A national land survey office maps villages, quarries and flood banks from the air. Its crews have no runways, only mown grass or gravel, and must cover several square kilometres in a flight. They need a fixed-wing VTOL mapping drone: an electric aircraft that takes off and lands upright and surveys on the wing.

Crews of two carry it in a van and rig it without tools. The office buys by tender and keeps aircraft for years, so its technicians must be able to change control surfaces, landing gear and motors with hand tools. Crews must be able to disarm it from outside. It is a mid-priced product: cost matters, but not above reliability.

It must take the office's own equipment:
- a five-lens camera of 0.6 kg, 84 mm across and about 70 mm high, with four M3 threads on a 50 mm circle, looking down;
- two battery packs of 22.8 V and 16 Ah, each 190 x 60 x 76 mm and 1.6 kg.

The maker has a general shop for metal, plastics and electronics, with machining, sheet work, forming, printing and assembly, and suppliers for castings, mouldings, carbon sections and drives. It has no composite lay-up.

| Target | Value |
|---|---|
| Span | 2,400 mm nominal |
| Longest piece in the van | 1,600 mm |
| Take-off mass with the 0.6 kg camera | 9.5 kg |
| Payload | 1 kg |
| Vertical thrust at full payload | at least 1.7 times the weight |
| Survey flight | 75 min at 20 m/s |
| Radio link | 10 km |
| Gusts and hard landings | 3 times the weight, no damage |
| Air temperature | -10 to 40 °C |
| Main supply | 45.6 V nominal |
| Volume | 200 a year |

## Design

**Lifting eleven kilograms**

The packs alone weigh 3.2 kg of the 9.5 allowed. My tally of a full airframe comes to about 10.9 kg with the camera, so I size everything at 11.3 kg, which includes the full 1 kg payload: 111 N.

Tilting rotors would serve both hover and cruise, but each tilt joint is then needed for a safe landing, and one propeller must suit two very different speeds. A tail-sitter stands 1.4 m high in the wind on rough ground. I choose four fixed lift rotors and a separate pusher. The price is four idle drives in cruise, at 321 g each for motor, controller and propeller: 1.3 kg.

The rotors stand 830 mm apart fore and aft and 840 mm across, on booms that pass through the wing. A 20 in (508 mm) propeller leaves 11 mm in plan between the rear disc and the trailing edge; a 22 in one would reach over the wing. An 18 in one needs 508/457, or 11%, more power to hover. With assumed coefficients of 0.10 for thrust and 0.007 for torque, hover at 27.7 N a rotor takes 27.7 x 0.007 x 0.508 / 0.10 = 0.99 N m. The direct-drive motor is rated at 1.2 N m and peaks at 1.9, which gives 53 N. I design the structure for 60 N. The rotors lean 5° outward for yaw, and diagonal pairs turn alike so that their torques cancel.

**A skin without lay-up**

A carbon sandwich would be lighter, but the maker can't lay one up. Injection tools for a shell 1.39 m long won't pay back on 200 aircraft. So the fuselage halves, wing skins and hatch are vacuum-formed ASA, 1.0 to 1.2 mm thick, from hollow tools that leave the outside true. Such a skin buckles easily, so ribs, ASA webs and a tube behind the leading edge support it. Flat frames and ribs are routed from phenolic laminate, mostly 2 mm thick, and need no tools. Small curved pieces are sintered in PA12.

ASA moves far more with heat than carbon does. The 8 x 1.5 mm carbon spar caps therefore lie on 0.8 mm foam tape. From bonding at 30 °C down to -10 °C their ends slip at most 457 x 0.00009 x 40 = 1.6 mm, and such tape bears about three times its thickness. The spar webs are tenoned through the ribs, where they bear lift but slide lengthwise.

**Wings and arms that come off by hand**

Each wing slides on carbon tubes of 20 and 10 mm. In a 3 g gust the main tube sees about 3 x 49 N x 0.48 m = 71 N m, or 260 MPa with its 1 mm wall; two rotors at full thrust give only 38 N m. The sleeve around it is wound at 45°, because one rotor pulling alone twists the wing: 60 N x 0.43 m = 26 N m at the rear rotor, 26 MPa in shear. A sprung plunger drops into a grooved stud and holds the wing on, while a combination plug mates in the root.

Each arm is a 26 x 24 mm carbon tube with a turned aluminium spigot that enters a socket and is held by a hand-tightened collar. The weakest section is the spigot's seal groove on the front arms: 60 N x 0.318 m = 19 N m, 59 MPa in 6061. Three pins key it before the contacts meet. The third stands at a different angle in each corner, so an arm fits only its own place.

**Steering, pushing and standing**

I take 30 m/s for the control loads. An aileron then needs about 0.2 N m, with a hinge coefficient of 0.5; its servo gives 0.5 rated and 0.9 peak through a one-to-one link. The tail halves turn whole, each on its own 8 mm steel shaft in plain bushes. Half the tail carries about 18 N, and even 20 mm of offset from the pivot makes only 0.36 N m, against 0.9 rated with the 12 to 6.5 mm lever ratio. The tail servos slide on their tray and are held lengthwise by a carbon tube that runs to the pivot bracket, so the shell may grow without changing the trim.

The pusher needs some 10 N at 20 m/s. That is 290 W at the shaft, or 0.37 N m at 7,500 rpm, against 0.6 rated. Its ball bearings take the thrust.

The aircraft stands on two bent 7075 legs and the ventral fin. The legs carry 81% of the weight, so a 3 g landing on one leg puts 270 N on it. With the load at the toe, that is 270 x 187 / 115 = 439 MPa in bending at the outer screw hole, about 455 with the twist, against a yield near 500, and the hole's edge sees more. The legs are screwed to a solid hardpoint and can be changed. A 96 x 22 mm shoe keeps the fin from sinking into turf. It wears, and a bonded one couldn't be changed, so two screws hold it to the fin's core. Their heads lie only 0.1 mm inside the sole, with recesses 1 mm deep, so the shoe must be changed before 0.5 mm has worn away, while a driver still grips.

**Current and leads**

The packs run in series for 45.6 V. At full thrust four rotors draw up to 30 A each and the pusher 20; with the regulators that is at most 142 A. Each wing takes 60 A of it when the packs are nearly empty, and if its fuse blows, one side's rotors stop and the aircraft falls. A 60 A fuse would bear that with nothing in hand for heat and age. Loaded to three quarters, the wing fuses are 60 / 0.75 = 80 A and the main one 142 / 0.75 = 189, so 200 A. The wings' plugs are rated at 90 A and the packs' at 200. The main leads of 8.4 mm² warm by some 1.5 K a second at 142 A, which is harmless for a burst of full thrust. The controllers cap each arm at 30 A, so its own lead and plug need the fuse only against a short. Motors, controllers, servos, autopilot, radio and plugs are bought. The distribution board is our own, because it must carry a separate fuse for each branch. The wing leads run through the ribs into the stub tube and split there to the front and rear arms. An arming switch stops all five motors, and pulling either pack's plug isolates them. In the belly a hand would get to the switch only between discs 2 x 171 = 342 mm apart. So it lies on top of the right wing, 1,010 mm from the middle, while the discs end at 677. Its lead runs through that wing's root plug and past the aileron servo.

**Closing it up, and getting back in**

The tail drive is built on the bench. It goes into the right fuselage half with the frames, decks and cables, and the left half closes over them. The pusher's mount is also the tail's hatch: with it, the tail halves and their outer bushes out, the levers and pushrods come out through the cone. Each aileron hangs on one stainless wire whose bent end lies under the wing tip; with one screw and the link's pin out, the wire is drawn and the aileron comes off. Batteries, camera and the avionics trays lift out through the top hatch.

**Check against the tender**

- Span: met, 2,400 mm.
- Longest piece: met, the fuselage at 1,451 mm to the spinner.
- Take-off mass: missed, about 10.9 kg by tally against 9.5. The formed skins, their stiffeners and the motors to lift them cost this. Without lay-up I see no cheap way to shed 1.4 kg, so the office must be asked whether it accepts 10.9.
- Payload of 1 kg: carried in all the lift sums; the camera's dampers are to be tested.
- Vertical thrust: 4 x 53 x cos 5° / 111 = 1.9 times the weight, to be tested, since no propeller has been measured.
- Survey flight: 730 Wh, less a fifth in reserve and 55 Wh for hovering, leaves 420 W for 75 minutes. I expect about 360 W; to be tested.
- Several square kilometres a flight: not shown. 75 minutes at 20 m/s give 90 km of track, or 4.5 km² with lines 50 m apart, less the turns; the spacing must be worked out from the camera's lenses.
- Mown grass and gravel: to be tested. The tail has its shoe, but the legs' feet are only 13 mm wide and may need pads.
- Speed of 20 m/s: to be tested. On 0.49 m² of wing the lift coefficient is 0.9, so stall is only some 3 m/s below. A 45° turn would stall at 17 x √1.41 = 20 m/s, so the autopilot is to cap the bank at 25°, where the wing stalls at 17 x √1.10 = 17.8 m/s, and start the lift rotors below 18.5 m/s. Both limits have yet to be set, and tested in flight.
- Radio link: the set is rated for 10 km; to be tested in the airframe.
- 3 g loads: to be tested. The main joiner's 260 MPa has yet to be set against the tube supplier's figure for strength. The legs aren't shown to hold: under a tenth is in hand at a drilled section, before its notch, so they must be made thicker or wider there. They, the belly, fin and outer wing need a drop test and a load test.
- Temperature: the sliding fits have room, with 1.6 mm of slip in the spar webs' 2.5 mm gaps; the bonded skins, the packs' capacity at -10 °C and the drives' cooling at 40 °C are to be tested.
- Supply: met, 45.6 V.
- The office's camera and packs: met: the 84 mm camera hangs in a 90 mm hole, the 190 mm packs lie in a 203 mm bay, and both lift out from above.
- Disarming from outside: met, by the switch on the right wing, 1,010 - 677 = 333 mm outside the discs.
- Rigging without tools: met for wings and arms, though the packs must be out to reach the wings' plungers; propellers and tail halves stay on.
- Repair with hand tools: met for control surfaces, legs, the pusher's motor with its mount, and the tail shoe, if that is changed before 0.5 mm has worn away. Missed for the lift motors: they unscrew, but their leads don't part from the controllers. Each phase needs a plug, and the room for it in the pod has to be worked out. The tail bracket is bonded in.
- Cost at 200 a year: not costed; it must be before release.

One more weak spot remains. The pusher's tip passes 6.5 mm over the ground, so it runs only in flight, and its controller parks the blades level before landing. If that fails, a blade can strike the ground, so the parking must first be proved in landing tests. The model that follows doesn't have the lift motors' plugs or the stronger legs yet; they, the costing, the landing tests of the parking, the flight test of the autopilot's stall limits and the office's answer on mass hold up its release.

design.py (build123d, millimetres) builds the pieces and their assembly, and ends with product, the parts list, where each made piece names the folder of its shop programs. Its other words: bodies: what moves as one, the first standing still; joins: how the copies of a body hold; joints: a tree, each at 0 in the pose drawn; loops: pins that close a linkage; cables: drawn only; order: each copy with the way it comes from, and how far; show: about six seconds of the product at work; yearly: how many are made in a year; spec: the ratings, loads, sizes and flows of such a product; drives: what moves each axis; tools: tool points with their payload; balances: it walks, flies, swims or balances. Part 1 of 4:

FILE: design.py
"""Fixed-wing VTOL mapping drone of 2400 span: four lift rotors, a pusher, two ailerons and two tailerons.

X runs from the nose to the tail, the left wing lies at -Y, and the feet stand on z = 0.
Handed pieces are drawn for the right side and mirrored.
"""
import math
from bisect import bisect
from collections import namedtuple
from functools import cache
from itertools import accumulate

from build123d import *


UP, DOWN = (Align.CENTER, Align.CENTER, Align.MIN), (Align.CENTER, Align.CENTER, Align.MAX)
SIDES = (-1, 1)  # left, right
BOND = 0.08  # half of the glue line between two skins
PLATE = 2

# ---------------------------------------------------------------- fuselage
HULL_WALL = 1.2
FRAME_DEPTH = HULL_WALL + 0.12  # bonded frames lie so far under the skin
THRUST_Z = 197  # axis of the tail cone and the pusher
HULL_END, CONE_R, BLEND = 1386, 18, 2.5
HULL = [  # x, half width, belly, back, height of the widest line
    (0, 0, 205, 205, 205), (8, 11, 195, 215, 205), (25, 22, 189, 228, 208), (60, 39, 181, 249, 213),
    (110, 56, 173, 274, 219), (180, 74, 166, 303, 225), (260, 88, 162, 327, 228), (350, 97, 160, 344, 228),
    (440, 101, 159, 350, 225), (530, 100, 159, 344, 223), (620, 92, 159, 328, 219), (700, 79, 160, 309, 215),
    (800, 60, 162, 284, 210), (900, 45, 164, 261, 205), (1000, 34, 167, 242, 201), (1120, 27, 170, 226, 198),
    (1250, 22, 175, 219, THRUST_Z), (1350, CONE_R, THRUST_Z - CONE_R, THRUST_Z + CONE_R, THRUST_Z),
    (1420, CONE_R, THRUST_Z - CONE_R, THRUST_Z + CONE_R, THRUST_Z)]
BELLY_FULLNESS = [(0, 2), (180, 2.4), (650, 2.4), (1000, 2), (1420, 2)]  # 2 is an ellipse
FIN = [  # z, leading edge, trailing edge, thickness
    (206, 1212, 1377, 13), (222, 1234, 1371, 12), (247, 1262, 1365, 10), (272, 1292, 1366, 8),
    (291, 1320, 1375, 6.5), (301, 1346, 1386, 5), (308, 1380, 1396, 3)]
SKID, SHOE, SHOE_X, SHOE_CUP = 3, (96, 22), 1357, (12, 8)  # the shoe under the ventral fin: sole, plan, place and socket
SHOE_SCREWS, SHOE_RECESS = (1334, 1346), 1.9  # they enter the fin's core, with their heads sunk so deep in the sole
KEEL = [  # the ventral fin, which is the third foot
    (SKID, 1320, 1384, 7), (20, 1295, 1380, 7.5), (48, 1256, 1372, 8), (81, 1201, 1355, 9), (109, 1142, 1342, 10),
    (132, 1072, 1336, 11), (152, 990, 1343, 12), (170, 900, 1356, 12), (186, 830, 1368, 12)]
CORE_FOOT, CORE_ROOT, CORE_WEBS, CORE_WEB, CORE_RIBS, CORE_POST = (1332, 1356), (1150, 1268), 5, 2, (60, 112), 100  # the webs fan out between these x
CORE_SOLE, CORE_SADDLE, CORE_FORMERS, CORE_FORMER_T, CORE_TOP = (6, 14), (163, 178.5), 3, 3, 203  # it is solid at the foot and in the root
HATCH, SILL_Z, SEAM = (183, 650), 268, 0.6
SILL_WIDTH, HATCH_FRAME_WIDTH, FRAME_BAR = 14, 26, 9
TONGUES, MAGNETS = (390, 530), (245, 460, 600)  # along the left and the right sill
TONGUE_PLAY, TONGUE_REACH, TONGUE_SLOPE = 0.7, 12.5, 15
NOTCH_X, NOTCH_D = 420, 28  # the finger notch is in the hatch's right edge
BELLY_X, BELLY_OPENING, BELLY_LEDGE, BELLY_LAP, BELLY_SCREWS = 704, (84, 96, 10), 4, 7, 75  # under the tail servos
KEY_HOLE = 4  # under the tail levers' set screws
BATTERY_BULKHEAD_X, SPAR_BULKHEAD_X, FORMERS = 285, 490, (850, 1080)
SEAM_STRAP = (16, 1.2)  # laps the seam from inside
PROBE, PROBE_Z, PROBE_D, PROBE_HOLE = (20, 92), 255, 6, 6.5
BUSH_X, BUSH_L, BUSH_W = 73, 22, 9

# ---------------------------------------------------------------- legs
LEG_X, FOOT_X, LEG_TOP = 398, 344, 166
LEG_KNEE, LEG_ANKLE, LEG_TOE = 90, 197, 221
LEG_ROOT, LEG_T, LEG_BEND, LEG_WIDTH, FOOT_WIDTH = 1, 5, 32, 24, 13
LEG_SCREWS, LEG_SEAT, LEG_ROOT_WIDTH, LEG_SPACER = (12, 34), 36, 32, 12
HARDPOINT = (25, 84, 10)  # solid, so that the screwed-on legs yield before it does

# ---------------------------------------------------------------- bays, all
FLOOR_Z = LEG_TOP + FRAME_DEPTH + HARDPOINT[2]
BATTERY, BATTERY_X = (190, 60, 76), 394
STRAPS, STRAP_W, STRAP_T = (352, 446), 20, 1.2
STRAP_SLOT, STRAP_NOTCH = STRAP_W + 5, 2.5  # length of a strap's way through floor and stringers, and its depth in a stringer
FLOOR_WINDOW, FLOOR_WINDOW_Y = (44, 28, 10), 25  # between the stringers
STRINGER_T = 4  # two stringers under the floor carry the hardpoint's ends to the bulkheads
SEAT_RELIEF, SEAT_RELIEF_R, SEAT_RELIEF_PITCH = 0.7, 10, LEG_SEAT - 2  # in a stringer, where the formed sheet thickens at the leg seat's corners
CAMERA_X, CAMERA_D, CAMERA_H, CAMERA_PORT, CAMERA_BOLTS = 235, 84, 58, 80, 50
SHELF_Z, DAMPER_H, DAMPER_GRID = 212, 14, (74, 78)
TRAY_X, TRAY_Z, TRAY, TRAY_RISE, TRAY_POSTS = 567, 228, (146, 96), 30, (132, 84)
LUG_Y, LUG_SCREWS = 22, 26
BOARD_X, BOARD, BOARD_HOLES, BOARD_RISE = 562, (92, 76, 2), (84, 68), 8
GNSS_X, NOSE_SHELF_X, NOSE_SHELF_Z = 148, 118, 232  # the compass lies in the nose, away from the power leads
RECEIVER_SHELF_END, RECEIVER_SHELF_Z, SERVO_TRAY_END = 716, 268, 740
AUTOPILOT, AUTOPILOT_X = (94, 44, 31), 584
LOWER_DECK = TRAY_Z + PLATE
BOARD_Z, UPPER_DECK = LOWER_DECK + BOARD_RISE, LOWER_DECK + TRAY_RISE + PLATE
SERIES_PLUG, SERIES_PLUG_AT, PACK_PITCH = (28, 48, 14), (519, -22), 30  # a finger fits between the packs' plugs
MONITOR, MONITOR_AT, LEAD_PITCH, LEAD_Z = (28, 24, 14), (519, 26), 12, 7
MAIN_PLUG, MAIN_PLUG_SEAT = (24, 12, 27), 10  # the main plugs stand upright, so deep in their sockets
SWITCH, SWITCH_AT, SWITCH_HOLE = (16, 16, 8), (25, 1010), 9  # under the right wing's upper skin, outside the rotors
SWITCH_LEAD = (16, 0)  # x and z at which its lead passes the aileron servo
REGULATOR, REGULATOR_AT = (40, 20, 10), (688, 60)
RADIO, RADIO_X = (50, 28, 12), 682
CAMERA_FUSE, CAMERA_FUSE_AT = (20, 10, 8), (255, -62)
PUSH_ESC, PUSH_ESC_Z, PUSH_ESC_EARS = (60, 30, 16), 172, [(0, -19.5), (0, 19.5)]  # in the belly cover, with its fins outside
ESC_FINS, ESC_EAR = 5, (7, 1.5, 4.5)  # an ear's width and thickness, and how far it lies under the controller's back
AIRSPEED, AIRSPEED_Z = (24, 12, 8), 224
BOARD_INPUT, WING_OUTLET_X, REGULATOR_OUTLET_Y, OUTLET_MOUTH = [(10, 30), (25, 30)], -24, 20, 7  # from the board's middle
XT30_DEPTH, XT60_DEPTH = 14.1, 15  # from a socket's mouth to its pads; the wings' XT90 sockets are drawn as deep as an XT60

# ---------------------------------------------------------------- wing
SPAN = 2400
SPAR_X, WING_Z, INCIDENCE = 530, 204.5, 3.5  # the wing's own frame: x from the spar, z from the chord plane
UPPER_WALL, LOWER_WALL = 1.02, 1.12
RIB_DEPTH, WEB_DEPTH, SEAT_DEPTH = 1.265, 1.3, 1.21  # bonded pieces lie so far under the skin, and closer where they seat
CAMBER, EDGE = 0.03, 1.8  # camber / chord, and the thickness of the trailing edge
ROOT_Y, PANEL_Y = 106, 1040  # the tip beyond PANEL_Y is a bonded piece
PANEL = [(ROOT_Y, -98, 146, 0.14), (PANEL_Y, -32, 138, 0.125)]  # y, leading edge, trailing edge, thickness / chord
TIP = [  # y, leading edge, trailing edge, thickness / chord, rise
    (*PANEL[1], 0), (1080, -29, 140, 0.12, 0.5), (1115, -22, 145, 0.11, 2), (1145, -7, 152, 0.1, 5),
    (1170, 26, 158, 0.09, 11), (1188, 84, 162, 0.08, 19), (SPAN / 2, 156, 164, 0.2, 27)]
ROOT_PAD = [(58, 14), (80, 8.2), (96, 4.6), (ROOT_Y, 2.8)]  # y, swell round the wing's root
TIP_TONGUE = 12
MAIN_TUBE, REAR_TUBE = (-20, 6, 20), (70, 5.5, 10)  # x, z and diameter of the joiners
ROOT_RIB, ROOT_RIB_Y, MID_RIB_Y = 4, ROOT_Y + 4.6, 255  # the root rib is set back for the plug's flange
SLEEVE_WALL = {MAIN_TUBE: 1.5, REAR_TUBE: 1}  # the main sleeve is the torque tube of the lift boom
NOSE_WEB_X, CENTRE_WEB_X, SKIN_WEB, NOSE_TUBE = -36, 50, 1.2, (8, 6)
SIDE_RIB_Y = ROOT_Y - FRAME_DEPTH - ROOT_RIB  # inner face of the fuselage's root rib
CAP_W, CAP_T, TAPE_T = 8, 1.5, 0.8  # foam tape between cap and skin shears as the ASA grows and shrinks
TENON, MORTISE_W, TENON_ROOT, SPAR_GAP = 12, 5.4, 1.6, 2.5  # the webs are tenoned through the ribs, and have this gap to slide in
STUB_WEB, STUB_WEB_X = (26, 4), 520  # height and thickness
CONDUIT, CONDUIT_D = (20, 6.7), 14
PLUG_AT, PLUG, PLUG_SCREWS = (33, 6.5), (30, 10), 38
LATCH_AT, LATCH_Y, LATCH_SCREWS, LATCH_BLOCK, LATCH_TAP = (-55, 5), 83, 15, (32, 12, 25), 7.5
PLUNGER_THREAD, PLUNGER_PIN, PLUNGER_TRAVEL, PLUNGER_HEX, PLUNGER_KNOB = 15, 4, 4, (10, 5), (18, 17)  # index plunger M8x1
STUD_D, STUD_THREAD, STUD_GROOVE, STUD_CONE, STUD_HOLE = 7.96, (8, 16), (3.8, PLUNGER_PIN + 0.2), (2, 5), 8.2
STUD_FLATS = (6, 7, 15)  # across, from and to; they stand clear of the wing's root
ANCHOR, ANCHOR_FLANGE, ANCHOR_PITCH, ANCHOR_TILT, RIVET_D = (13, 9), 1, 25, 30, 3  # two-lug anchor nut M8
LATCH_REACH = PLUNGER_THREAD + PLUNGER_TRAVEL + STUD_GROOVE[0] / 2 + 0.1  # from the stud's axis to the plunger's seat
AILERON, HINGE, AILERON_CUT, REAR_SPAR_X = (661, PANEL_Y - 2), (95, 6), 94, 86
AILERON_RIB_Y = AILERON[0] - 2 - PLATE
KNUCKLE_R, HINGE_LUG, HINGE_LUGS_Y = 2.2, 8, (AILERON_RIB_Y + PLATE, 684, 846, 1018)
HINGE_PLAY, HINGE_FLOAT = 0.25, 2.5  # beside the horn's knuckle, which locates the aileron, and beside the other lugs, where it may grow
PIN_D, PIN_Y, PIN_LEG, PIN_BEND, PIN_WAY = 2, (661, 1138), 10, 4, 3  # one wire, with a bent end that lies in a slot under the tip
WING_SERVO_X, WING_SERVO_Z, LINK_Y = 45, 7.5, 675
COVER_AT, COVER, COVER_SCREWS, COVER_T = (37, 692), (64, 54), (56, 46), 1
PLUG_REACH, PLUG_FLANGE = 4.9, 2.5
THROW = 20  # degrees each way, ailerons and tailerons

# ---------------------------------------------------------------- lift booms
BOOM_Y, BOOM_Z = 420, 210
FRONT_X, REAR_X = 108, 938  # the rotor axes
CANT = 5  # the rotors lean outward, for yaw
STUB, STUB_D, STUB_WIDTH, STUB_NOTCH = (430, 686), 28, 30, (-40, 36)
STUB_BLEND, STUB_BLEND_X, CUFF_EDGE, CUFF_GAP = 10, (52, 142), 1, 0.15  # the rear stub's blend laps the upper skin
NOSE_BLEND, NOSE_BLEND_CHORD = 6, 0.05  # the front stub's blend, and the share of the chord in which it runs out
STUB_RIB_Y = BOOM_Y - STUB_WIDTH / 2 - ROOT_RIB, BOOM_Y + STUB_WIDTH / 2
ARM_D, ARM_BORE, COLLAR_D, COLLAR_L = 26, 24, 33, 20
# the coupling's inside, measured outward from the stub's end
COUPLING_THREAD, SOCKET_D, SOCKET_L, SOCKET_MOUTH = 30, 24, 58, 10
SPIGOT_D, SPIGOT_NOSE, SPIGOT_FLANGE, SPIGOT_TAIL = 20, 28, 4, 40
KEY_PIN, KEY_SLOT, KEY_FLARE, SEAL_AT, SEAL_GROOVE = -16, (3.1, 14), 0.8, 4, (17.64, 2)
ARM_PLUG, ARM_PLUG_FACE, ARM_SOCKET_L = (16, 12), -20.4, 22  # the keys are 12 deep in their slots at home, the contacts 6
STUB_END, STUB_PIN, PLUG_PIN, ARM_PIN, SMALL_PIN = -SPIGOT_NOSE - 1.5, -36, -11, 20, (2, 4)  # pins clock the tubes and the plugs
GLUE_LINE = 0.1
SPIGOT_FLANGE_D, SPIGOT_BORES, COLLAR_LOCK_AT, COLLAR_GROOVE = 28.4, (14, 20), 17, (28.4, 2)
ARM_START = SOCKET_MOUTH + SPIGOT_FLANGE
POD_DECK, POD_WALL, POD_SPIGOT = 18.5, 1.6, 30
WELL_R, WELL_Z = 29, 13  # radius and floor of the well in which the bell turns
POD_R, POD_FLARE = WELL_R + POD_WALL, (19, 12)  # the well's rim, and its flare's foot and height; a sintered wall stands proud of the bell
FRONT_POD = [  # distance from the rotor axis toward the free end, half width, bottom, top, widest line
    (-95, 13, -13, 13, 0), (-70, 13.5, -13.8, 13.5, 0), (-45, 16, -15, 15, 2), (-25, 22, -16, 19, 7), (0, 26, -16.5, 20.5, 10),
    (22, 23, -16, 20, 8), (42, 17.5, -14.5, 15, 2), (57, 11, -11.5, 9, -1), (65, 5, -6.5, 3.5, -1.5), (67, 1, -2.5, -0.5, -1.5)]
REAR_POD = [
    (-80, 13, -13, 13, 0), (-60, 13.2, -13.2, 13.5, 0), (-42, 15, -13.5, 15, 2), (-24, 21.5, -14, 19, 7), (0, 26, -14, 20.5, 10),
    (20, 23, -14, 18, 7), (36, 16, -13, 11, 1), (48, 9, -9.5, 4.5, -2), (55, 3.5, -6, -0.5, -3.5), (57, 1, -4.5, -2.5, -3.5)]
MOTOR_PLATE_D, MOTOR_PLATE_T, MOTOR_Z, POD_SCREWS, POD_SCREW_Z = 46, 4, 9, (20, 34), -2.5
LIMITER, LEAD_HOLE, PLATE_VENTS = (4.5, 6.4, 0.8), (16.5, 7), [(-15.5, 0, 9), (15.5, 0, 9), (0, -16, 8)]
LIFT_ESC, LIFT_ESC_Z, LIFT_ESC_EARS, POD_INLET = (48, 19, 11), -5, [(-27.5, 0), (27.5, 0)], 2.5  # in the pod's belly

# ---------------------------------------------------------------- tail
PIVOT_X, TAIL_Z, TAIL_Y = 1296, 196, 26
TAIL = [  # y, leading edge and trailing edge from the pivot, thickness
    (TAIL_Y + 0.8, -62, 77, 11), (50, -47, 77, 10.5), (80, -38, 77, 10), (200, -22, 77, 8), (295, -11, 79, 6.5),
    (320, -1, 80, 5.5), (334, 24, 81, 4), (340, 70, 82, 1.6)]
TAIL_PAD = [(9, 5), (TAIL_Y, 3)]  # y, swell round the taileron's root
SHAFT_D, SHAFT_END_D, SHAFT_Y, SET_SCREW = 8, 7, (0.5, 100), 5
DRIVE_FLAT, TAIL_SPARS = (60, 1), (0, 30)  # where the flat that turns the taileron begins, and its depth
BUSH_D, CENTRE_BUSH, OUTER_BUSH = 10, 8, 16  # plain bushes 8 x 10, and their lengths
BRACKET, BRACKET_NOSE, BRACKET_BASE, BRACKET_SLOT, BRACKET_SCREW_Y, BRACKET_TAP = (30, 47, 13), 9, 12, 7.6, 15, 7.5
LEVER_Y, LEVER_W, LEVER_R, LEVER_HUB, LEVER_TAIL, LEVER_LAND = 7.5, 6.8, 12, 6.5, 9, 9.4
LEVER_SEAT, LEAD_IN = (BUSH_D + 0.2, 1), 0.3  # the outer bush's nose lies in this recess, and keeps the lever on its axis
GUIDE_D, LINK_SHIFT = 8, 1.3  # a link moves so far down and inward in its guides, to pass through the tail cone
SPINE, SPINE_HOLE, SPINE_SEAT = (8, 6), 8.2, 9  # this carbon tube, not the shell, sets the servos' distance from the pivot
CARRIER, CARRIER_T, CARRIER_SOCKET, CARRIER_FLOAT = (-35, 20, 98), 4, (12, 30), 2  # from and to, and width
FORMER_EARS = (2 * (TAIL_Y - HULL_WALL) - 0.08, 14.2)
TAIL_FORMER_T = 4
TAIL_FORMER_X = PIVOT_X + BRACKET_NOSE - BRACKET[0] - TAIL_FORMER_T
TAIL_SERVO_X, ROD_Z = 705, TAIL_Z + LEVER_R
LINER_BORE, LINER_L, LINER_FLANGE, PUSH_PLUG = 30.6, 22, 2, (9, 16)
MOUNT_BORE, MOUNT_VENT_D, MOUNT_SCREW_RISE = 10, 7, 45  # the mount's screws stand on the cone's shoulders
MOUNT_FLANGE, MOUNT_SPIGOT, MOUNT_WEB, MOUNT_SCREW_X, MOUNT_VENTS = 3, 18, 6.5, HULL_END - 7, 21

# ---------------------------------------------------------------- bought drives
Motor = namedtuple("Motor", "d height stator base bolts")
LIFT_MOTOR = Motor(56, 31, 50, 46, 25)
PUSH_MOTOR = Motor(42, 33, 35, 36, 22)  # the smallest can that gives the torque stands 3 proud of the tail cone
SERVO, SERVO_AXIS, SERVO_HOLES = (30, 10, 30), 7, [(-11, -22), (27, -8)]  # thin wing servo
PIN_BORE = 2.03  # reamed, for the 2 mm pins of hinges and links
AILERON_HORN, TAIL_ARM, HORN_T, HORN_Z = 8, 6.5, 3, 5.5
CLEVIS_L, CLEVIS_SEAT, LINK_THREAD, ROD_END, ROD_D = 20, 13, 2.5, (13, 15), 4
SERVO_TRAY_Z = ROD_Z + TAIL_ARM + 1  # the tail servos hang through it
SERVO_DECK = SERVO_TRAY_Z + PLATE
LIFT_PROP_D, LIFT_HUB, PROP_SCREWS, CAP = 508, (20, 7), 12, (20, 1.5)
LIFT_BLADE = [  # radius / tip radius, chord, blade angle, thickness, leading edge ahead of the blade's axis
    (0.02, 13, 4, 4.5, 6.5), (0.1, 16, 13, 4, 7), (0.2, 35, 24, 3.8, 10), (0.28, 47, 23, 3.6, 12), (0.4, 39, 17, 3.1, 12),
    (0.55, 27, 13, 2.5, 10), (0.75, 18, 10, 1.9, 8), (0.92, 11, 8, 1.3, 4), (1, 5, 7, 0.9, 1)]
PUSH_PROP_D, PUSH_HUB, PUSH_COLLAR, SPINNER = 381, (22, 11), 2, (18, 14)
DRIVE_PINS, DRIVE_PIN = 14, (3, 5)  # they clock the blades to the motor's Hall index
SPINNER_THREAD, SPINNER_NOSE, SPINNER_FLATS = 8, 5, (16, 5)
PUSH_BLADE = [
    (0.03, 12, 20, 5, 6), (0.13, 17, 38, 5, 8), (0.28, 26, 35, 4.4, 11), (0.45, 28, 26, 3.6, 12), (0.65, 24, 19, 2.7, 11),
    (0.85, 16, 15, 1.8, 7), (0.96, 10, 13, 1.2, 4), (1, 5, 13, 0.9, 1.5)]
PUSH_ANGLE = 86  # of its right blade from upright
Rotor = namedtuple("Rotor", "name x side hand angle code")  # hand 1 turns anticlockwise from above; code: angle of the third key pin
ROTORS = [Rotor("front left", FRONT_X, -1, -1, -42, 135), Rotor("front right", FRONT_X, 1, 1, 45, 45),
          Rotor("rear left", REAR_X, -1, 1, -41, 110), Rotor("rear right", REAR_X, 1, -1, 46, 70)]


# ================================================================ curves and outer forms
def between(rows, x, key=float):
    """The row at x, on curves that pass through the given rows and never overshoot them."""
    us = [key(r[0]) for r in rows]
    k = min(max(bisect(us, key(x)) - 1, 0), len(rows) - 2)
    h = us[k + 1] - us[k]
    t, row = (key(x) - us[k]) / h, [x]
    for i in range(1, len(rows[0])):
        before, here, after = ((rows[j + 1][i] - rows[j][i]) / (us[j + 1] - us[j]) for j in (max(k - 1, 0), k, min(k + 1, len(rows) - 2)))
        p, q = (2 * a * here / (a + here) if a * here > 0 else 0 for a in (before, after))
        row.append((1 + 2 * t) * (1 - t) ** 2 * rows[k][i] + t * t * (3 - 2 * t) * rows[k + 1][i] + h * t * (1 - t) * ((1 - t) * p - t * q))
    return row


def steps(a, b, count, ease=lambda t: t):
    return [a + (b - a) * ease(k / (count - 1)) for k in range(count)]


def stations(rows, first, last, count):
    """Places for a loft's sections, at even steps along its outline."""
    fine = [between(rows, x) for x in steps(first, last, 400)]
    run = [0, *accumulate(math.dist(a[:3], b[:3]) for a, b in zip(fine, fine[1:]))]
    along = list(zip(run, (r[0] for r in fine)))
    return [first, *(between(along, s)[1] for s in steps(0, run[-1], count)[1:-1]), last]


def grid(size):
    """The corners of a centred rectangle."""
    return [(a * size[0] / 2, b * size[1] / 2) for a in SIDES for b in SIDES]


def bolt_circle(d):
    return grid((d / math.sqrt(2),) * 2)


def spline(points):
    return Edge.make_spline([Vector(p) for p in points], parameters=list(range(len(points))))


def arch(points):
    """A spline through the points, closed by a straight line."""
    return Wire([spline(points), Edge.make_line(points[-1], points[0])])


def ring(points):
    return Wire([Edge.make_spline([Vector(p) for p in points], periodic=True, parameters=list(range(len(points) + 1)))])


def band(one, other):
    """The face between two splines that run the same way."""
    return Face(Wire([spline(one), Edge.make_line(one[-1], other[-1]), spline(other[::-1]), Edge.make_line(other[0], one[0])]))


def brick(x, y, z):
    """The block between two values on each axis."""
    return Solid.make_box(*(max(v) - min(v) for v in (x, y, z)), Plane((min(x), min(y), min(z))))


def turned(profile):
    """A body of revolution about z, from its (radius, z) corners."""
    return Solid.revolve(Face(Wire.make_polygon([(r, 0, z) for r, z in profile])), 360, Axis.Z)


def mirrored(part):
    with BuildPart() as left:
        add(part.mirror(Plane.XZ))
    return left.part


def oval(half, low, high, mid, angle, full=2):
    """(y, z) on an egg-shaped section; angle 0 is its widest line."""
    c, s = math.cos(angle), math.sin(angle)
    r = (abs(c) ** full + abs(s) ** full) ** (-1 / full) if s < 0 else 1
    return half * c * r, mid + s * r * (high - mid if s > 0 else mid - low)


def hull_point(x, degrees, depth=0):
    """A point of the fuselage's section at x, lying depth under the skin."""
    def skin(x, a):
        return Vector(x, *oval(*between(HULL, x, math.sqrt)[1:], math.radians(a), between(BELLY_FULLNESS, x)[1]))

    if not depth:
        return skin(x, degrees)
    normal = (skin(x, degrees + 0.5) - skin(x, degrees - 0.5)).cross(skin(x + 0.1, degrees) - skin(x - 0.1, degrees)).normalized()
    return skin(x, degrees) - Vector(0, normal.Y, normal.Z) * (depth / (1 - normal.X ** 2))


@cache
def hull_width(x, z, depth=FRAME_DEPTH):
    """Half the fuselage's inner width at (x, z)."""
    low, high = -90, 90
    for _ in range(16):
        point = hull_point(x, (low + high) / 2, depth)
        low, high = ((low + high) / 2, high) if point.Z < z else (low, (low + high) / 2)
    return point.Y


def belly_height(x, y):
    """The height of the fuselage's inner belly at (x, y)."""
    low, high = -90, 0
    for _ in range(16):
        point = hull_point(x, (low + high) / 2, FRAME_DEPTH)
        low, high = ((low + high) / 2, high) if point.Y < y else (low, (low + high) / 2)
    return point.Z


def hull(depth=0):
    """The right side of the fuselage to just beyond its middle, or the room that lies depth under its skin."""
    places = steps(0.3 + 1.3 * depth, HULL_END + depth, 44, lambda t: 0.88 * t * t * (2 - t) + 0.12 * t)
    return Solid.make_loft([arch([hull_point(x, a, depth * (1 + 1 / x)) for a in steps(-115, 115, 22)]) for x in places])  # thicker in the nose


def back(depth=0, past=0):
    """The fuselage's back along the hatch, or the room under it."""
    places = steps(HATCH[0] + SEAM - past, HATCH[1] - SEAM + past, 30)
    return Solid.make_loft([arch([hull_point(x, a, depth) for a in steps(5, 175, 21)]) for x in places])


def belly(depth=0):
    """The fuselage's belly round the servo opening, or the room over it."""
    return Solid.make_loft([arch([hull_point(x, a, depth) for a in steps(-175, -5, 21)]) for x in steps(BELLY_X - 60, BELLY_X + 60, 7)])


def boom(depth):
    """The room in the tail boom over the ventral fin's core."""
    return Solid.make_loft([arch([hull_point(x, a, depth) for a in steps(-220, 40, 25)]) for x in steps(CORE_ROOT[0] - 10, CORE_ROOT[1] + 10, 7)])


def foil(s, chord, thick, camber, edge):
    """Upper and lower height of a four-digit aerofoil at the fraction s of its chord."""
    half = 5 * (thick - 0.3 * edge) * (0.2969 * math.sqrt(s) - 0.126 * s - 0.3516 * s ** 2 + 0.2843 * s ** 3 - 0.1036 * s ** 4) + edge * s / 2
    line = camber * chord * ((0.8 * s - s * s) / 0.16 if s < 0.4 else (0.2 + 0.8 * s - s * s) / 0.36)
    return line + half, line - half


def foil_points(front, rear, thick, camber=0, edge=EDGE, depth=0, end=1):
    """(x, height) from the trailing edge over the nose and back, depth under the skin, up to the fraction end of the chord."""
    def skin(u):
        s = end * (0.6 * (1 - math.cos(u * math.pi / 2)) + 0.4 * u * u)
        return Vector(front + s * (rear - front), foil(s, rear - front, thick, camber, edge)[u < 0])

    points = []
    for u in steps(1, -1, 25):
        along = (skin(u - 0.002) - skin(u + 0.002)).normalized()
        point = skin(u) + Vector(-along.Y, along.X) * depth
        points.append((point.X, point.Y))
    return points


def fin(rows, depth=0):
    """An upright fin, or its room."""
    sections = []
    low, high = (rows[0][0] + 1.33 * depth, rows[-1][0]) if rows is KEEL else (rows[0][0], rows[-1][0] - 1.33 * depth)
    for z in stations(rows, low, high, 16):
        _, front, rear, thick = between(rows, z)
        sweep = math.hypot(1, between(rows, z + 0.5)[1] - between(rows, z - 0.5)[1])
        points = foil_points(front + 1.3 * depth * sweep, rear - 1.2 * depth, thick - 2 * depth, edge=3 - 2 * depth)
        sections.append(arch([(x, h, z) for x, h in points]))
    return Solid.make_loft(sections)


WING = Location((SPAR_X, 0, WING_Z), (0, INCIDENCE, 0))


def wing_row(y):
    """Leading edge, trailing edge and thickness of the panel at y; it is ruled between its ends."""
    root, tip = ((r[1], r[2], (r[2] - r[1]) * r[3]) for r in PANEL)
    return [a + (b - a) * (y - ROOT_Y) / (PANEL_Y - ROOT_Y) for a, b in zip(root, tip)]


def wing_heights(x, y):
    """Upper and lower face of the panel at (x, y)."""
    front, rear, thick = wing_row(y)
    return foil((x - front) / (rear - front), rear - front, thick, CAMBER, EDGE)


def panel(y0, y1, depth=0, end=1):
    return Solid.make_loft([arch([(x, y, h) for x, h in foil_points(*wing_row(y), CAMBER, EDGE, depth, end)]) for y in (y0, y1)], ruled=True)


def foil_pad(section, swells, depth, heel, rim):
    """A flat pad round an aerofoil, or its room; it swells toward the fuselage, with a rounded heel and rim."""
    front, rear, thick, camber, edge = section
    sections = []
    for y, swell in swells:
        points = foil_points(front, rear + swell - depth, thick, camber, edge, depth - swell)
        sections.append(arch([(x, y - depth * (y == swells[-1][0]), h) for x, h in points]))
    body = Solid.make_loft(sections)
    body = body.fillet(heel - depth, [e for e in body.edges() if e.bounding_box().size.Y > 1])
    return body.fillet(rim - depth / 2, body.faces().sort_by(Axis.Y)[-1].edges())


def root_fairing(depth=0):
    """The pad on the fuselage's side that the wing meets."""
    return foil_pad((*wing_row(ROOT_Y), CAMBER, 3), ROOT_PAD, depth, 4, 2.6).moved(WING)


def tail_pad(depth=0):
    """The pad beside the taileron's root."""
    return foil_pad((*TAIL[0][1:], 0, 2), TAIL_PAD, depth, 3.6, 2.5).moved(Pos(PIVOT_X, 0, TAIL_Z))


def tip_body(depth=0):
    sections = []
    for y in stations(TIP, PANEL_Y + 2 * BOND + 2 * depth, SPAN / 2 - 38 * depth, 18):
        _, front, rear, ratio, rise = between(TIP, y)
        edge = 0.4 if depth else between([(PANEL_Y, EDGE), (SPAN / 2, 1)], y)[1]
        points = foil_points(front + 4 * depth, rear - 9 * depth, ratio * (rear - front) - 2.2 * depth, CAMBER, edge)
        sections.append(arch([(x, y, h + rise + 0.2 * depth) for x, h in points]))
    return Solid.make_loft(sections)


def tail_body(depth=0):
    sections = []
    for y in stations(TAIL, TAIL[0][0] + 2 * depth, TAIL[-1][0] - 22 * depth, 26):
        _, front, rear, thick = between(TAIL, y)
        points = foil_points(front + 4 * depth, rear - 12 * depth, thick - 2.1 * depth, edge=0.4 if depth else 1)
        sections.append(arch([(x, y, h) for x, h in points]))
    return Solid.make_loft(sections)


def pod_body(rows, depth=0):
    """A teardrop along x, with the rotor axis at x = 0."""
    sections = []
    for x in steps(rows[0][0] + 5 * depth, rows[-1][0] - 6 * depth, 22, lambda t: math.sin(t * 1.35) / math.sin(1.35)):
        _, half, low, high, mid = between(rows, x)
        sections.append(ring([(x, *oval(half - depth, low + depth, high - depth, mid, math.pi * (1.5 + k / 8))) for k in range(16)]))
    return Solid.make_loft(sections)


def blade(rows, diameter, hand):
    """One blade along x, hanging under z = 0 and pulling toward +z; hand 1 turns anticlockwise."""
    sections = []
    for r in steps(rows[0][0], 1, 18, lambda t: 0.6 * t + 0.4 * t * t):
        _, chord, angle, thick, lead = between(rows, r)
        c, s = math.cos(math.radians(angle)), math.sin(math.radians(angle))
        points = foil_points(0, chord, thick, 0.03, 0.5)[::2]
        sections.append(arch([(r * diameter / 2, hand * (lead - u * c - h * s), h * c - u * s - 0.6 * thick) for u, h in points]))
    return Solid.make_loft(sections)


# ================================================================ frames of reference
def at(origin, z=(0, 0, 1), x=None):
    return Plane(origin, x_dir=x, z_dir=z).location


def spanwise(x, y, z, side, way=1):
    """At distance y from the middle on that side, with z pointing outboard (way 1) or inboard (way -1)."""
    return at((x, side * y, z), (0, side * way, 0), (1, 0, 0))


def across(x):
    """A bulkhead whose front face stands at x."""
    return Plane.YZ.offset(x).location


def rib_at(y, side, thick=PLATE):
    """A rib whose inboard face stands at y."""
    return WING * Plane.XZ.offset(y if side < 0 else -y - thick).location


def upright(x, side, thick=PLATE):
    """A spanwise plate, drawn as (y, z), whose middle stands at x in the wing."""
    return WING * at((x - side * thick / 2, 0, 0), (side, 0, 0), (0, side, 0))


def coupling(rotor):
    """The stub's end, with z along the arm and y down."""
    way = SIDES[rotor.x == REAR_X]
    return at((STUB[way > 0], rotor.side * BOOM_Y, BOOM_Z), (way, 0, 0), (0, -way, 0))


def radial(z, angle, r=0):
    """On a coupling, r from its axis, with z pointing away from it."""
    return Rot(0, 0, angle) * at((r, 0, z), (1, 0, 0))


def arm_twist(rotor):
    """The angle, on the coupling, of the pins that set the rotor's lean."""
    return 90 - CANT * rotor.side * SIDES[rotor.x == REAR_X]


def pod(rotor):
    """Where the rotor's axis crosses the arm's, with x toward the free end."""
    return Location((rotor.x, rotor.side * BOOM_Y, BOOM_Z), (-CANT * rotor.side, 0, 0 if rotor.x == REAR_X else 180))


def motor_seat(rotor):
    """The lift motor's base."""
    return pod(rotor) * Pos(0, 0, MOTOR_Z)


def hub(rotor):
    """The lift propeller's top face."""
    return motor_seat(rotor) * Location((0, 0, LIFT_MOTOR.height + LIFT_HUB[1]), (0, 0, rotor.angle))


def cover(side=1):
    """The servo cover's outer face in the wing's frame, with z into the wing."""
    x, y = COVER_AT
    low = [wing_heights(x + dx, y + dy)[1] for dx, dy in ((0, 0), (10, 0), (0, 10))]
    along, out = Vector(10, 0, low[1] - low[0]), Vector(0, 10 * side, low[2] - low[0])
    return at((x, side * y, low[0]), along.cross(out) * side, along)


def switch_seat():
    """The arming switch's back in the wing's frame, with z outward; its face is bonded under the upper skin."""
    (x, y), reach = SWITCH_AT, SWITCH[0] / 2
    front, rear, inner, outer = (wing_heights(x + dx, y + dy)[0] for dx, dy in ((-reach, 0), (reach, 0), (0, -reach), (0, reach)))
    along, out = Vector(2 * reach, 0, rear - front), Vector(0, 2 * reach, outer - inner)
    return at((x, y, (front + rear) / 2 - UPPER_WALL - GLUE_LINE), along.cross(out), along) * Pos(0, 0, -SWITCH[2])


def wing_servo(side):
    return WING * at((WING_SERVO_X, side * (LINK_Y + HORN_Z), WING_SERVO_Z), (0, -side, 0), (-1, 0, 0))


def tail_servo(side):
    return at((TAIL_SERVO_X, side * (LEVER_Y + HORN_Z), ROD_Z + TAIL_ARM), (0, -side, 0), (-1, 0, 0))


def wing_link(side):
    """The aileron link's pins, at the servo and at the horn, with x toward each other."""
    servo, horn = (Vector(x, side * LINK_Y, z - AILERON_HORN) for x, z in ((WING_SERVO_X, WING_SERVO_Z), HINGE))
    return [WING * at(pin, (0, 1, 0), other - pin) for pin, other in ((servo, horn), (horn, servo))]


def tail_link(side):
    return [at((x, side * LEVER_Y, ROD_Z), (0, 1, 0), (way, 0, 0)) for x, way in ((TAIL_SERVO_X, 1), (PIVOT_X, -1))]


def tail_pivot(side, y=0):
    """On the taileron's axis, with z outboard and x down."""
    return at((PIVOT_X, side * y, TAIL_Z), (0, side, 0), (0, 0, -1))


def latch(side):
    """The plunger's seat, with z toward the nose."""
    return WING * at((LATCH_AT[0] - LATCH_REACH, side * LATCH_Y, LATCH_AT[1]), (-1, 0, 0), (0, 1, 0))


def on_root(place, y, side, way=1):
    """At the place (x, z) of a root rib."""
    return WING * spanwise(place[0], y, place[1], side, way)


def under(x, y, z):
    """Upside down, as a screw that is put in from below."""
    return at((x, y, z), (0, 0, -1), (1, 0, 0))


def belly_screws():
    """On the belly cover's outer face, with z outward."""
    places = (BELLY_X + a * BELLY_SCREWS / 2 for a in SIDES)
    return [at(hull_point(x, -90), (hull_point(x + 1, -90).Z - hull_point(x, -90).Z, 0, -1)) for x in places]


def sleeve_d(tube):
    return tube[2] + 2 * SLEEVE_WALL[tube]


def sleeve_centre(tube):
    return (WING * Pos(tube[0], 0, tube[1])).position


def sill_edge(x):
    return hull_width(x, SILL_Z) - SILL_WIDTH


PUSHER = at((HULL_END + BOND + LINER_FLANGE + MOUNT_FLANGE, 0, THRUST_Z), (1, 0, 0), (0, 1, 0)) * Rot(0, 0, MOUNT_SCREW_RISE)  # the motor's base
PUSH_HUB_AT = PUSHER * Location((0, 0, PUSH_MOTOR.height + PUSH_COLLAR), (180, 0, PUSH_ANGLE + MOUNT_SCREW_RISE - 90))
MOUNT_SCREW_Z, MOUNT_SCREW_ANGLES = MOUNT_SCREW_X - PUSHER.position.X, (180 - 2 * MOUNT_SCREW_RISE, 0)  # left and right, from the motor's base
MOUNT_VENTS_AT = [(0, -MOUNT_VENTS / 2), (-MOUNT_VENTS / 2, 0)]  # for the leads, and for cooling air


def cone_screw(side):
    """On the tail cone's skin, with z outward."""
    return PUSHER * radial(MOUNT_SCREW_Z, MOUNT_SCREW_ANGLES[side > 0], CONE_R)


# ================================================================ fuselage
def leg_seat(depth):
    """What the flat seat for the legs takes from the belly, or from the room in it, as (x, z)."""
    with BuildSketch() as seat, Locations((LEG_X, LEG_TOP + depth)):
        Trapezoid(LEG_SEAT + 60 + depth / 2, 14, 25, align=(Align.CENTER, Align.MAX))
    return seat.sketch


@cache
def hull_solid(depth=0, seam=BOND):
    """The right half with its fins, pads and leg seat, or its room; it ends at y = seam."""
    with BuildPart() as body:
        for form in (hull(depth), fin(FIN, 1.05 * depth), fin(KEEL, 1.05 * depth)):
            add(form.split(Plane.XZ.offset(-seam), Keep.BOTTOM))
        add([root_fairing(depth), tail_pad(depth)])
        side = body.faces().filter_by(GeomType.BSPLINE).sort_by(SortBy.AREA)[-1]
        fillet([e for e in side.edges() if (e @ 0.5).Y > seam + 0.05 and 5 < (e @ 0.5).X < HULL_END - 1], BLEND + depth / 2)
        extrude(Plane.XZ * leg_seat(depth), amount=100, both=True, mode=Mode.SUBTRACT)
    return body.part


def side_openings():
    """The openings in the root pad and the tail pad, as (x, z) faces."""
    with BuildSketch() as openings:
        with Locations(Location((SPAR_X, WING_Z), -INCIDENCE)):
            for x, z, d in (MAIN_TUBE, REAR_TUBE):
                with Locations((x, z)):
                    Circle(d / 2 + 0.5)
            with Locations(PLUG_AT):
                RectangleRounded(PLUG[0] + 1, PLUG[1] + 1, 3.5)
            with Locations(LATCH_AT):
                SlotOverall(LATCH_SCREWS + 10, 10)
        with Locations((PIVOT_X, TAIL_Z)):
            Circle(BUSH_D / 2 + 0.2)
    return openings.sketch


def belly_opening(grown=0):
    length, width, corner = BELLY_OPENING
    with BuildSketch() as opening, Locations((BELLY_X, 0)):
        RectangleRounded(length + 2 * grown, width + 2 * grown, corner + grown)
    return opening.sketch


@cache
def make_right_shell():
    with BuildPart() as shell:
        add(hull_solid())
        add(hull_solid(HULL_WALL, seam=BOND / 4), mode=Mode.SUBTRACT)
        add(brick(HATCH, (-1, 120), (SILL_Z, 400)), mode=Mode.SUBTRACT)
        extrude(Plane.XZ * side_openings(), amount=-120, mode=Mode.SUBTRACT)
        with BuildSketch(Plane.XY.offset(150)):
            with Locations((CAMERA_X, 0)):
                Circle(CAMERA_PORT / 2)
            with Locations(*[(LEG_X, y) for y in LEG_SCREWS]):
                Circle(LEG_SPACER / 2 + 0.25)
            with Locations((PIVOT_X, LEVER_Y)):
                Circle(KEY_HOLE / 2)
            add(belly_opening())
        extrude(amount=35, mode=Mode.SUBTRACT)
        with Locations(at((BUSH_X, 0, PROBE_Z), (1, 0, 0))):
            Cylinder(PROBE_HOLE / 2, 2 * BUSH_L, mode=Mode.SUBTRACT)
        with Locations(cone_screw(1)):
            Cylinder(1.7, 6, mode=Mode.SUBTRACT)
        with Locations(*[(x, 0, SKID) for x in SHOE_SCREWS]):
            Cylinder(1.2, 5, mode=Mode.SUBTRACT)
    return shell.part


def make_left_shell():
    return mirrored(make_right_shell())


def make_hatch():
    with BuildPart() as hatch:
        add(back())
        add(back(HULL_WALL, past=1), mode=Mode.SUBTRACT)
        split(bisect_by=Plane.XY.offset(SILL_Z + SEAM))
        with Locations(spanwise(NOTCH_X, 0, SILL_Z + SEAM, 1)):
            Cylinder(NOTCH_D / 2, 120, align=UP, mode=Mode.SUBTRACT)
    return hatch.part


def make_belly_cover():
    """It carries the pusher's controller, whose fins stand in the airstream."""
    length, width, _ = PUSH_ESC
    seat = PUSH_ESC_Z - ESC_EAR[2] - ESC_EAR[1]
    with BuildPart() as plate:
        extrude(Plane.XY.offset(150) * belly_opening(-0.4), amount=40)
        add(belly(FRAME_DEPTH), mode=Mode.SUBTRACT)
        with BuildSketch(Plane.XY.offset(seat)), Locations((BELLY_X, 0)):
            RectangleRounded(length + 4, width + 4, 4)
            with Locations(*PUSH_ESC_EARS):
                Circle(3.5)
        extrude(amount=-12)
        add(belly(), mode=Mode.INTERSECT)
        with BuildSketch(Plane.XY.offset(seat)), Locations((BELLY_X, 0)):
            RectangleRounded(length + 0.6, width + 0.6, 2)
        extrude(amount=-12, mode=Mode.SUBTRACT)
        with Locations(*[(BELLY_X + x, y, seat) for x, y in PUSH_ESC_EARS]):
            Cylinder(0.85, 12, align=DOWN, mode=Mode.SUBTRACT)
        with Locations(*belly_screws()):
            Cylinder(1.2, 8, mode=Mode.SUBTRACT)
    return plate.part


def make_belly_frame():
    """Bonded inside both shells; the cover bears on its ledge."""
    with BuildPart() as frame:
        with BuildSketch(Plane.XY.offset(150)):
            add(belly_opening(BELLY_LAP))
            add(belly_opening(-BELLY_LEDGE), mode=Mode.SUBTRACT)
        extrude(amount=40)
        add(belly(FRAME_DEPTH + PLATE), mode=Mode.SUBTRACT)
        with Locations(*belly_screws()):
            Cylinder(3.5, 8, align=DOWN)
            Cylinder(0.85, 8, align=DOWN, mode=Mode.SUBTRACT)
        add(belly(FRAME_DEPTH), mode=Mode.INTERSECT)
    return frame.part


def seam_strap(x0, x1, angle):
    """Bonded under the seam of the back (angle 90) or the belly (-90); its ends space the bulkheads."""
    width, thick = SEAM_STRAP
    sections = []
    for x in steps(x0, x1, 9):
        spread = math.degrees(math.asin(width / 2 / between(HULL, x, math.sqrt)[1]))
        faces = ([hull_point(x, a, FRAME_DEPTH + depth) for a in steps(angle - spread, angle + spread, 5)] for depth in (0.03, thick))
        sections.append(band(*faces).outer_wire())
    with BuildPart() as strap:
        add(Solid.make_loft(sections))
    return strap.part


def make_nose_back_strap():
    return seam_strap(BUSH_X + 1.5 * BUSH_L, HATCH[0] - PLATE, 90)


def make_waist_back_strap():
    return seam_strap(HATCH[1] + PLATE, FORMERS[0], 90)


def make_boom_back_strap():
    return seam_strap(FORMERS[0] + PLATE, FORMERS[1], 90)


def make_tail_back_strap():
    return seam_strap(FORMERS[1] + PLATE, FIN[0][1], 90)


def make_nose_belly_strap():
    return seam_strap(HULL[2][0], HATCH[0] - PLATE, -90)


def make_front_belly_strap():
    return seam_strap(BATTERY_BULKHEAD_X + PLATE, LEG_X - LEG_SEAT - 2, -90)


def make_mid_belly_strap():
    return seam_strap(LEG_X + LEG_SEAT + 2, SPAR_BULKHEAD_X, -90)


def make_bay_belly_strap():
    return seam_strap(SPAR_BULKHEAD_X + PLATE, HATCH[1], -90)

def make_waist_belly_strap():
    return seam_strap(BELLY_X + BELLY_OPENING[0] / 2 + BELLY_LAP + 0.3, FORMERS[0], -90)


def bulkhead_outline(x):
    """The fuselage's inner section, as (y, z), that a plate standing at x fits."""
    middle = Vector(0, between(HULL, x)[4])
    right = [min((Vector(p.Y, p.Z) for p in (hull_point(u, a, FRAME_DEPTH) for u in (x, x + PLATE))), key=lambda p: (p - middle).length)
             for a in steps(-90, 90, 17)]
    return Face(ring(right + [Vector(-p.X, p.Y) for p in right[-2:0:-1]]))


def deck_outline(x0, x1, z, inset=0, gap=0):
    """The fuselage's inner plan that a plate lying at z fits; with inset, a window in it."""
    side = [(x, min(hull_width(x, z), hull_width(x, z + PLATE)) - inset - gap) for x in steps(x0, x1, 10)]
    face = band([(x, -y) for x, y in side], side)
    return face.fillet_2d(6, face.vertices()) if inset else face


def bulkhead(x, windows, holes=(), top=400):
    """windows: (y, z, width, height, corner radius); holes: (y, z, diameter)."""
    with BuildPart() as plate:
        with BuildSketch():
            add(bulkhead_outline(x))
            Rectangle(300, 2 * top, mode=Mode.INTERSECT)
            for y, z, width, height, corner in windows:
                with Locations((y, z)):
                    RectangleRounded(width, height, corner, mode=Mode.SUBTRACT)
            for y, z, d in holes:
                with Locations((y, z)):
                    Circle(d / 2, mode=Mode.SUBTRACT)
        extrude(amount=PLATE)
    return plate.part


def make_nose_bulkhead():
    return bulkhead(HATCH[0] - PLATE, [(0, 200, 90, 34, 15), (0, 246, 100, 30, 12)])


def make_battery_bulkhead():
    return bulkhead(BATTERY_BULKHEAD_X, [(0, 222, 140, 66, 22)], top=SILL_Z - PLATE)


def make_spar_bulkhead():
    """Its edges are notched where the root pads open."""
    return bulkhead(SPAR_BULKHEAD_X, [w for s in SIDES for w in ((s * 44, 222, 68, 60, 18), (s * 101, 212, 26, 56, 8))], top=SILL_Z - PLATE)


def make_rear_bulkhead():
    """The radio passes through its top window, and the tail spine slides in its middle."""
    windows = [(0, 232, 132, 46, 20), (0, RECEIVER_SHELF_Z + PLATE + 11, 60, 22, 4)]
    return bulkhead(HATCH[1], windows + [w for s in SIDES for w in ((s * 25, 183, 34, 26, 12), (s * 91, 200, 26, 38, 8))], [(0, TAIL_Z, SPINE_HOLE)])


TAIL_GUIDES = [(0, TAIL_Z, SPINE_HOLE), *((s * (LEVER_Y - LINK_SHIFT / 2), ROD_Z - LINK_SHIFT / 2, GUIDE_D) for s in SIDES)]  # the spine and the pushrods slide in them


def make_waist_former():
    return bulkhead(FORMERS[0], [(0, 179, 40, 16, 7.5), (0, 237, 52, 34, 16)], TAIL_GUIDES)


def make_boom_former():
    return bulkhead(FORMERS[1], [(0, 182, 22, 11, 5)], TAIL_GUIDES)


def make_tail_former():
    """Its ears are bonded into the tail pads."""
    with BuildPart() as former:
        with BuildSketch() as plate:
            add(bulkhead_outline(TAIL_FORMER_X + 2 * TAIL_FORMER_T))  # room for a fillet of epoxy
            Rectangle(300, 2 * TAIL_Z, mode=Mode.INTERSECT)
            with Locations((0, TAIL_Z)):
                RectangleRounded(*FORMER_EARS, 2.6)
            fillet(plate.vertices().sort_by_distance((0, TAIL_Z - FORMER_EARS[1] / 2))[:2], 2.5)
            with Locations((0, TAIL_Z - 12.5)):
                Circle(3.5, mode=Mode.SUBTRACT)  # the pusher's leads
            with Locations((0, TAIL_Z)):
                Circle(SPINE_HOLE / 2, mode=Mode.SUBTRACT)
            with Locations((-BRACKET_SCREW_Y, TAIL_Z), (BRACKET_SCREW_Y, TAIL_Z)):
                Circle(1.7, mode=Mode.SUBTRACT)
        extrude(amount=TAIL_FORMER_T)
    return former.part


def make_keel_core():
    """Its webs tie the ventral fin's walls together; its saddle and formers hand the foot's load to the boom."""
    (low, high), first, last = CORE_SADDLE, CORE_ROOT[0] - CORE_FORMER_T, TAIL_FORMER_X - GLUE_LINE
    feet, roots = steps(*CORE_FOOT, CORE_WEBS), steps(*CORE_ROOT, CORE_WEBS)
    webs = [(Vector(foot, CORE_SOLE[0] + CORE_WEB), Vector(root, low + CORE_WEB)) for foot, root in zip(feet, roots)]

    def on_web(k, z):
        foot, root = webs[k]
        return foot + (root - foot) * (z - foot.Y) / (root.Y - foot.Y)

    fork = on_web(-1, CORE_POST)  # an upright post holds the walls behind the last web
    head = Vector(fork.X, low + CORE_WEB)
    with BuildSketch(Plane.XZ) as lattice:
        for start, end in (*webs, *((on_web(0, z), on_web(-1, z)) for z in CORE_RIBS), (fork, head), (head, webs[-1][1])):
            SlotCenterPoint((start + end) / 2, end, CORE_WEB)
        Polygon(*(on_web(k, z) + (3 * a, 0) for k, a, heights in ((-1, 1, CORE_SOLE), (0, -1, CORE_SOLE[::-1])) for z in heights), align=None)
    *formers, end_plate = (brick((x, x + CORE_FORMER_T), (-30, 30), (high, CORE_TOP)) for x in steps(first, last - CORE_FORMER_T, CORE_FORMERS))
    with BuildPart() as saddle:
        add([brick((first, last), (-30, 30), (low, high)), end_plate])
        add(boom(FRAME_DEPTH + 0.55), mode=Mode.INTERSECT)  # room for epoxy, where the formed sheet thickens at the fin and the pads
        add(fin(KEEL, FRAME_DEPTH + 0.4) & brick((first, last), (-30, 30), (low, high)))
        add([boom(FRAME_DEPTH) & former for former in formers])
        with BuildSketch(Plane.YZ):
            with Locations((0, TAIL_Z)):
                Circle(SPINE[0] / 2 + 0.5)
            with Locations((0, TAIL_Z - 13)):
                Circle(4)  # the pusher's leads
            with Locations((-BRACKET_SCREW_Y, TAIL_Z), (BRACKET_SCREW_Y, TAIL_Z)):
                Circle(3.2)  # room for the bracket screws' heads
        extrude(amount=HULL_END, mode=Mode.SUBTRACT)
    with BuildPart() as core:
        extrude(lattice.sketch, amount=10, both=True)
        add(fin(KEEL, 1.05 * FRAME_DEPTH), mode=Mode.INTERSECT)
        add(saddle.part)
        with Locations(*[(x, 0, CORE_SOLE[0]) for x in SHOE_SCREWS]):
            Cylinder(0.85, 6.5, align=UP, mode=Mode.SUBTRACT)
    return core.part


def on_right_sill(places):
    return [(x, sill_edge(x) + SILL_WIDTH / 2 - 0.5) for x in places]


def hatch_rim(x0, x1, z, width, pin_hole, gap=0):
    """Magnets hold the hatch's right edge down, and two pins keep it from sliding off its tongues."""
    with BuildPart() as rim:
        with BuildSketch():
            add(deck_outline(x0, x1, z, gap=gap))
            add(deck_outline(x0 + FRAME_BAR - 3, x1 - FRAME_BAR, z, width), mode=Mode.SUBTRACT)
            with Locations(*on_right_sill(MAGNETS)):
                Circle(4.05, mode=Mode.SUBTRACT)
            with Locations(*on_right_sill(TONGUES)):
                Circle(pin_hole / 2, mode=Mode.SUBTRACT)
        extrude(amount=PLATE)
    return rim.part


def make_sill():
    return hatch_rim(*HATCH, SILL_Z - PLATE, SILL_WIDTH, 3.5)


def make_hatch_frame():
    return hatch_rim(HATCH[0] + 1, HATCH[1] - 1, SILL_Z, HATCH_FRAME_WIDTH, 3.1, 0.08)


def make_hatch_tongue():
    """Bonded under the hatch frame. The left sill's edge is at y = 0; only the finger's crest holds under it, so that the hatch can tilt."""
    top, crest, root = -PLATE - TONGUE_PLAY, 1.5 - TONGUE_REACH, 1.5
    throat = top - (root - crest) * math.tan(math.radians(TONGUE_SLOPE))
    with BuildPart() as tongue:
        with BuildSketch(Plane.YZ):
            Polygon((root, 0), (root, throat), (crest, top), (-TONGUE_REACH, top - 1.5), (-TONGUE_REACH, top - 3), (0, throat - 3.5),
                    (10, throat - 3.5), (10, 0), align=None)
        extrude(amount=8, both=True)
    return tongue.part


def make_battery_floor():
    with BuildPart() as floor:
        with BuildSketch():
            add(deck_outline(BATTERY_BULKHEAD_X + PLATE, SPAR_BULKHEAD_X, FLOOR_Z))
            with Locations(*[(x, s * (BATTERY[1] + 1.6)) for x in STRAPS for s in SIDES]):
                SlotOverall(STRAP_SLOT, 4, mode=Mode.SUBTRACT)
            with Locations(*[(x, s * FLOOR_WINDOW_Y) for x in (LEG_X - 78, LEG_X + 48) for s in SIDES]):
                RectangleRounded(*FLOOR_WINDOW, mode=Mode.SUBTRACT)
        extrude(amount=PLATE)
    return floor.part


STRINGER_Y = HARDPOINT[1] / 2 + GLUE_LINE + STRINGER_T / 2  # of its middle


def make_floor_stringer():
    """Bonded to the belly, the floor, both bulkheads and one end of the hardpoint; drawn as (x, z)."""
    front, rear = BATTERY_BULKHEAD_X + PLATE, SPAR_BULKHEAD_X
    with BuildPart() as stringer:
        with BuildSketch():
            with BuildLine():
                sole = Spline(*[(x, belly_height(x, STRINGER_Y + STRINGER_T / 2)) for x in steps(front, rear, 10)])
                Polyline(sole @ 1, (rear, FLOOR_Z), (front, FLOOR_Z), sole @ 0)
            make_face()
            add(leg_seat(FRAME_DEPTH), mode=Mode.SUBTRACT)
            with Locations(*[(LEG_X + a * SEAT_RELIEF_PITCH / 2, LEG_TOP + FRAME_DEPTH + SEAT_RELIEF) for a in SIDES]):
                Circle(SEAT_RELIEF_R, align=(Align.CENTER, Align.MAX), mode=Mode.SUBTRACT)
            with Locations(*[(x, FLOOR_Z) for x in STRAPS]):
                SlotOverall(STRAP_SLOT, 2 * STRAP_NOTCH, mode=Mode.SUBTRACT)
        extrude(amount=STRINGER_T)
    return stringer.part


def make_camera_shelf():
    with BuildPart() as shelf:
        with BuildSketch():
            add(deck_outline(HATCH[0], BATTERY_BULKHEAD_X, SHELF_Z))
            with Locations((CAMERA_X, 0)):
                Circle(CAMERA_D / 2 + 3, mode=Mode.SUBTRACT)
                with Locations(*grid(DAMPER_GRID)):
                    Circle(1.7, mode=Mode.SUBTRACT)
        extrude(amount=PLATE)
    return shelf.part


def make_camera_plate():
    with BuildPart() as plate:
        with BuildSketch():
            RectangleRounded(DAMPER_GRID[0] + 13, DAMPER_GRID[1] + 13, 6.5)
            Circle(15, mode=Mode.SUBTRACT)
            with Locations(*grid(DAMPER_GRID), *bolt_circle(CAMERA_BOLTS)):
                Circle(1.7, mode=Mode.SUBTRACT)
        extrude(amount=PLATE)
    return plate.part


def unit_shelf(x0, x1, z):
    """A shelf with a slot for leads on each side of its unit."""
    with BuildPart() as shelf:
        with BuildSketch():
            add(deck_outline(x0, x1, z, gap=-0.1))
            with Locations(*[((x0 + x1) / 2, s * 40) for s in SIDES]):
                SlotOverall(40, 14, mode=Mode.SUBTRACT)
        extrude(amount=PLATE)
    return shelf.part


def make_receiver_shelf():
    return unit_shelf(HATCH[1] + PLATE, RECEIVER_SHELF_END, RECEIVER_SHELF_Z)


def make_nose_shelf():
    return unit_shelf(NOSE_SHELF_X, HATCH[0] - PLATE, NOSE_SHELF_Z)


def servo_screws(servo):
    """The two lug holes of a servo, on its mid plane."""
    return [(servo * Pos(x, 0, z)).position for x, z in SERVO_HOLES]


SERVO_BAY = LEVER_Y + HORN_Z + SERVO[2] + 0.6  # from the middle to just beyond a tail servo


def make_servo_tray():
    """The servo carrier slides on the edges of its window."""
    front, rear, _ = CARRIER
    with BuildPart() as tray:
        with BuildSketch():
            add(deck_outline(HATCH[1] + PLATE, SERVO_TRAY_END, SERVO_TRAY_Z))
            with Locations((TAIL_SERVO_X + (front + rear) / 2, 0)):
                RectangleRounded(rear - front + 2 * CARRIER_FLOAT, 2 * SERVO_BAY + 2, 2, mode=Mode.SUBTRACT)
        extrude(amount=PLATE)
    return tray.part


def make_servo_carrier():
    """Bonded only to the tail spine, under the servos' axis, so that the shell may grow and shrink without moving the tail."""
    (front, rear, width), (socket, length), deck = CARRIER, CARRIER_SOCKET, SERVO_DECK + 0.1
    lugs = [(p.X - TAIL_SERVO_X, p.Y, SERVO_TRAY_Z) for s in SIDES for p in servo_screws(tail_servo(s))]
    with BuildPart() as carrier:
        with BuildSketch(Plane.XY.offset(deck)):
            with Locations(((front + rear) / 2, 0)):
                RectangleRounded(rear - front, width, 4)
            with Locations(*[(SERVO_AXIS - SERVO[0] / 2, s * (SERVO_BAY + 3.5) / 2) for s in SIDES]):
                Rectangle(SERVO[0] + 1.2, SERVO_BAY - 3.5, mode=Mode.SUBTRACT)
        extrude(amount=CARRIER_T)
        with BuildSketch(Plane.XZ):
            Polygon((front, deck), (-length / 2, TAIL_Z), (length / 2, TAIL_Z), (rear, deck), align=None)
        extrude(amount=3.5, both=True)
        with Locations(at((0, 0, TAIL_Z), (1, 0, 0))):
            Cylinder(socket / 2, length)
            Cylinder(SPINE_HOLE / 2, 2 * (rear - front), mode=Mode.SUBTRACT)
        with Locations(*lugs):
            Cylinder(3, PLATE + 1, align=UP)
            Cylinder(0.85, 8, align=UP, mode=Mode.SUBTRACT)
    return carrier.part


def lug_screws():
    return [(sleeve_centre(tube).X + a * LUG_SCREWS / 2, s * LUG_Y) for tube in (MAIN_TUBE, REAR_TUBE) for s in SIDES for a in SIDES]


def board_posts():
    return [(BOARD_X + x, y) for x, y in grid(BOARD_HOLES)]
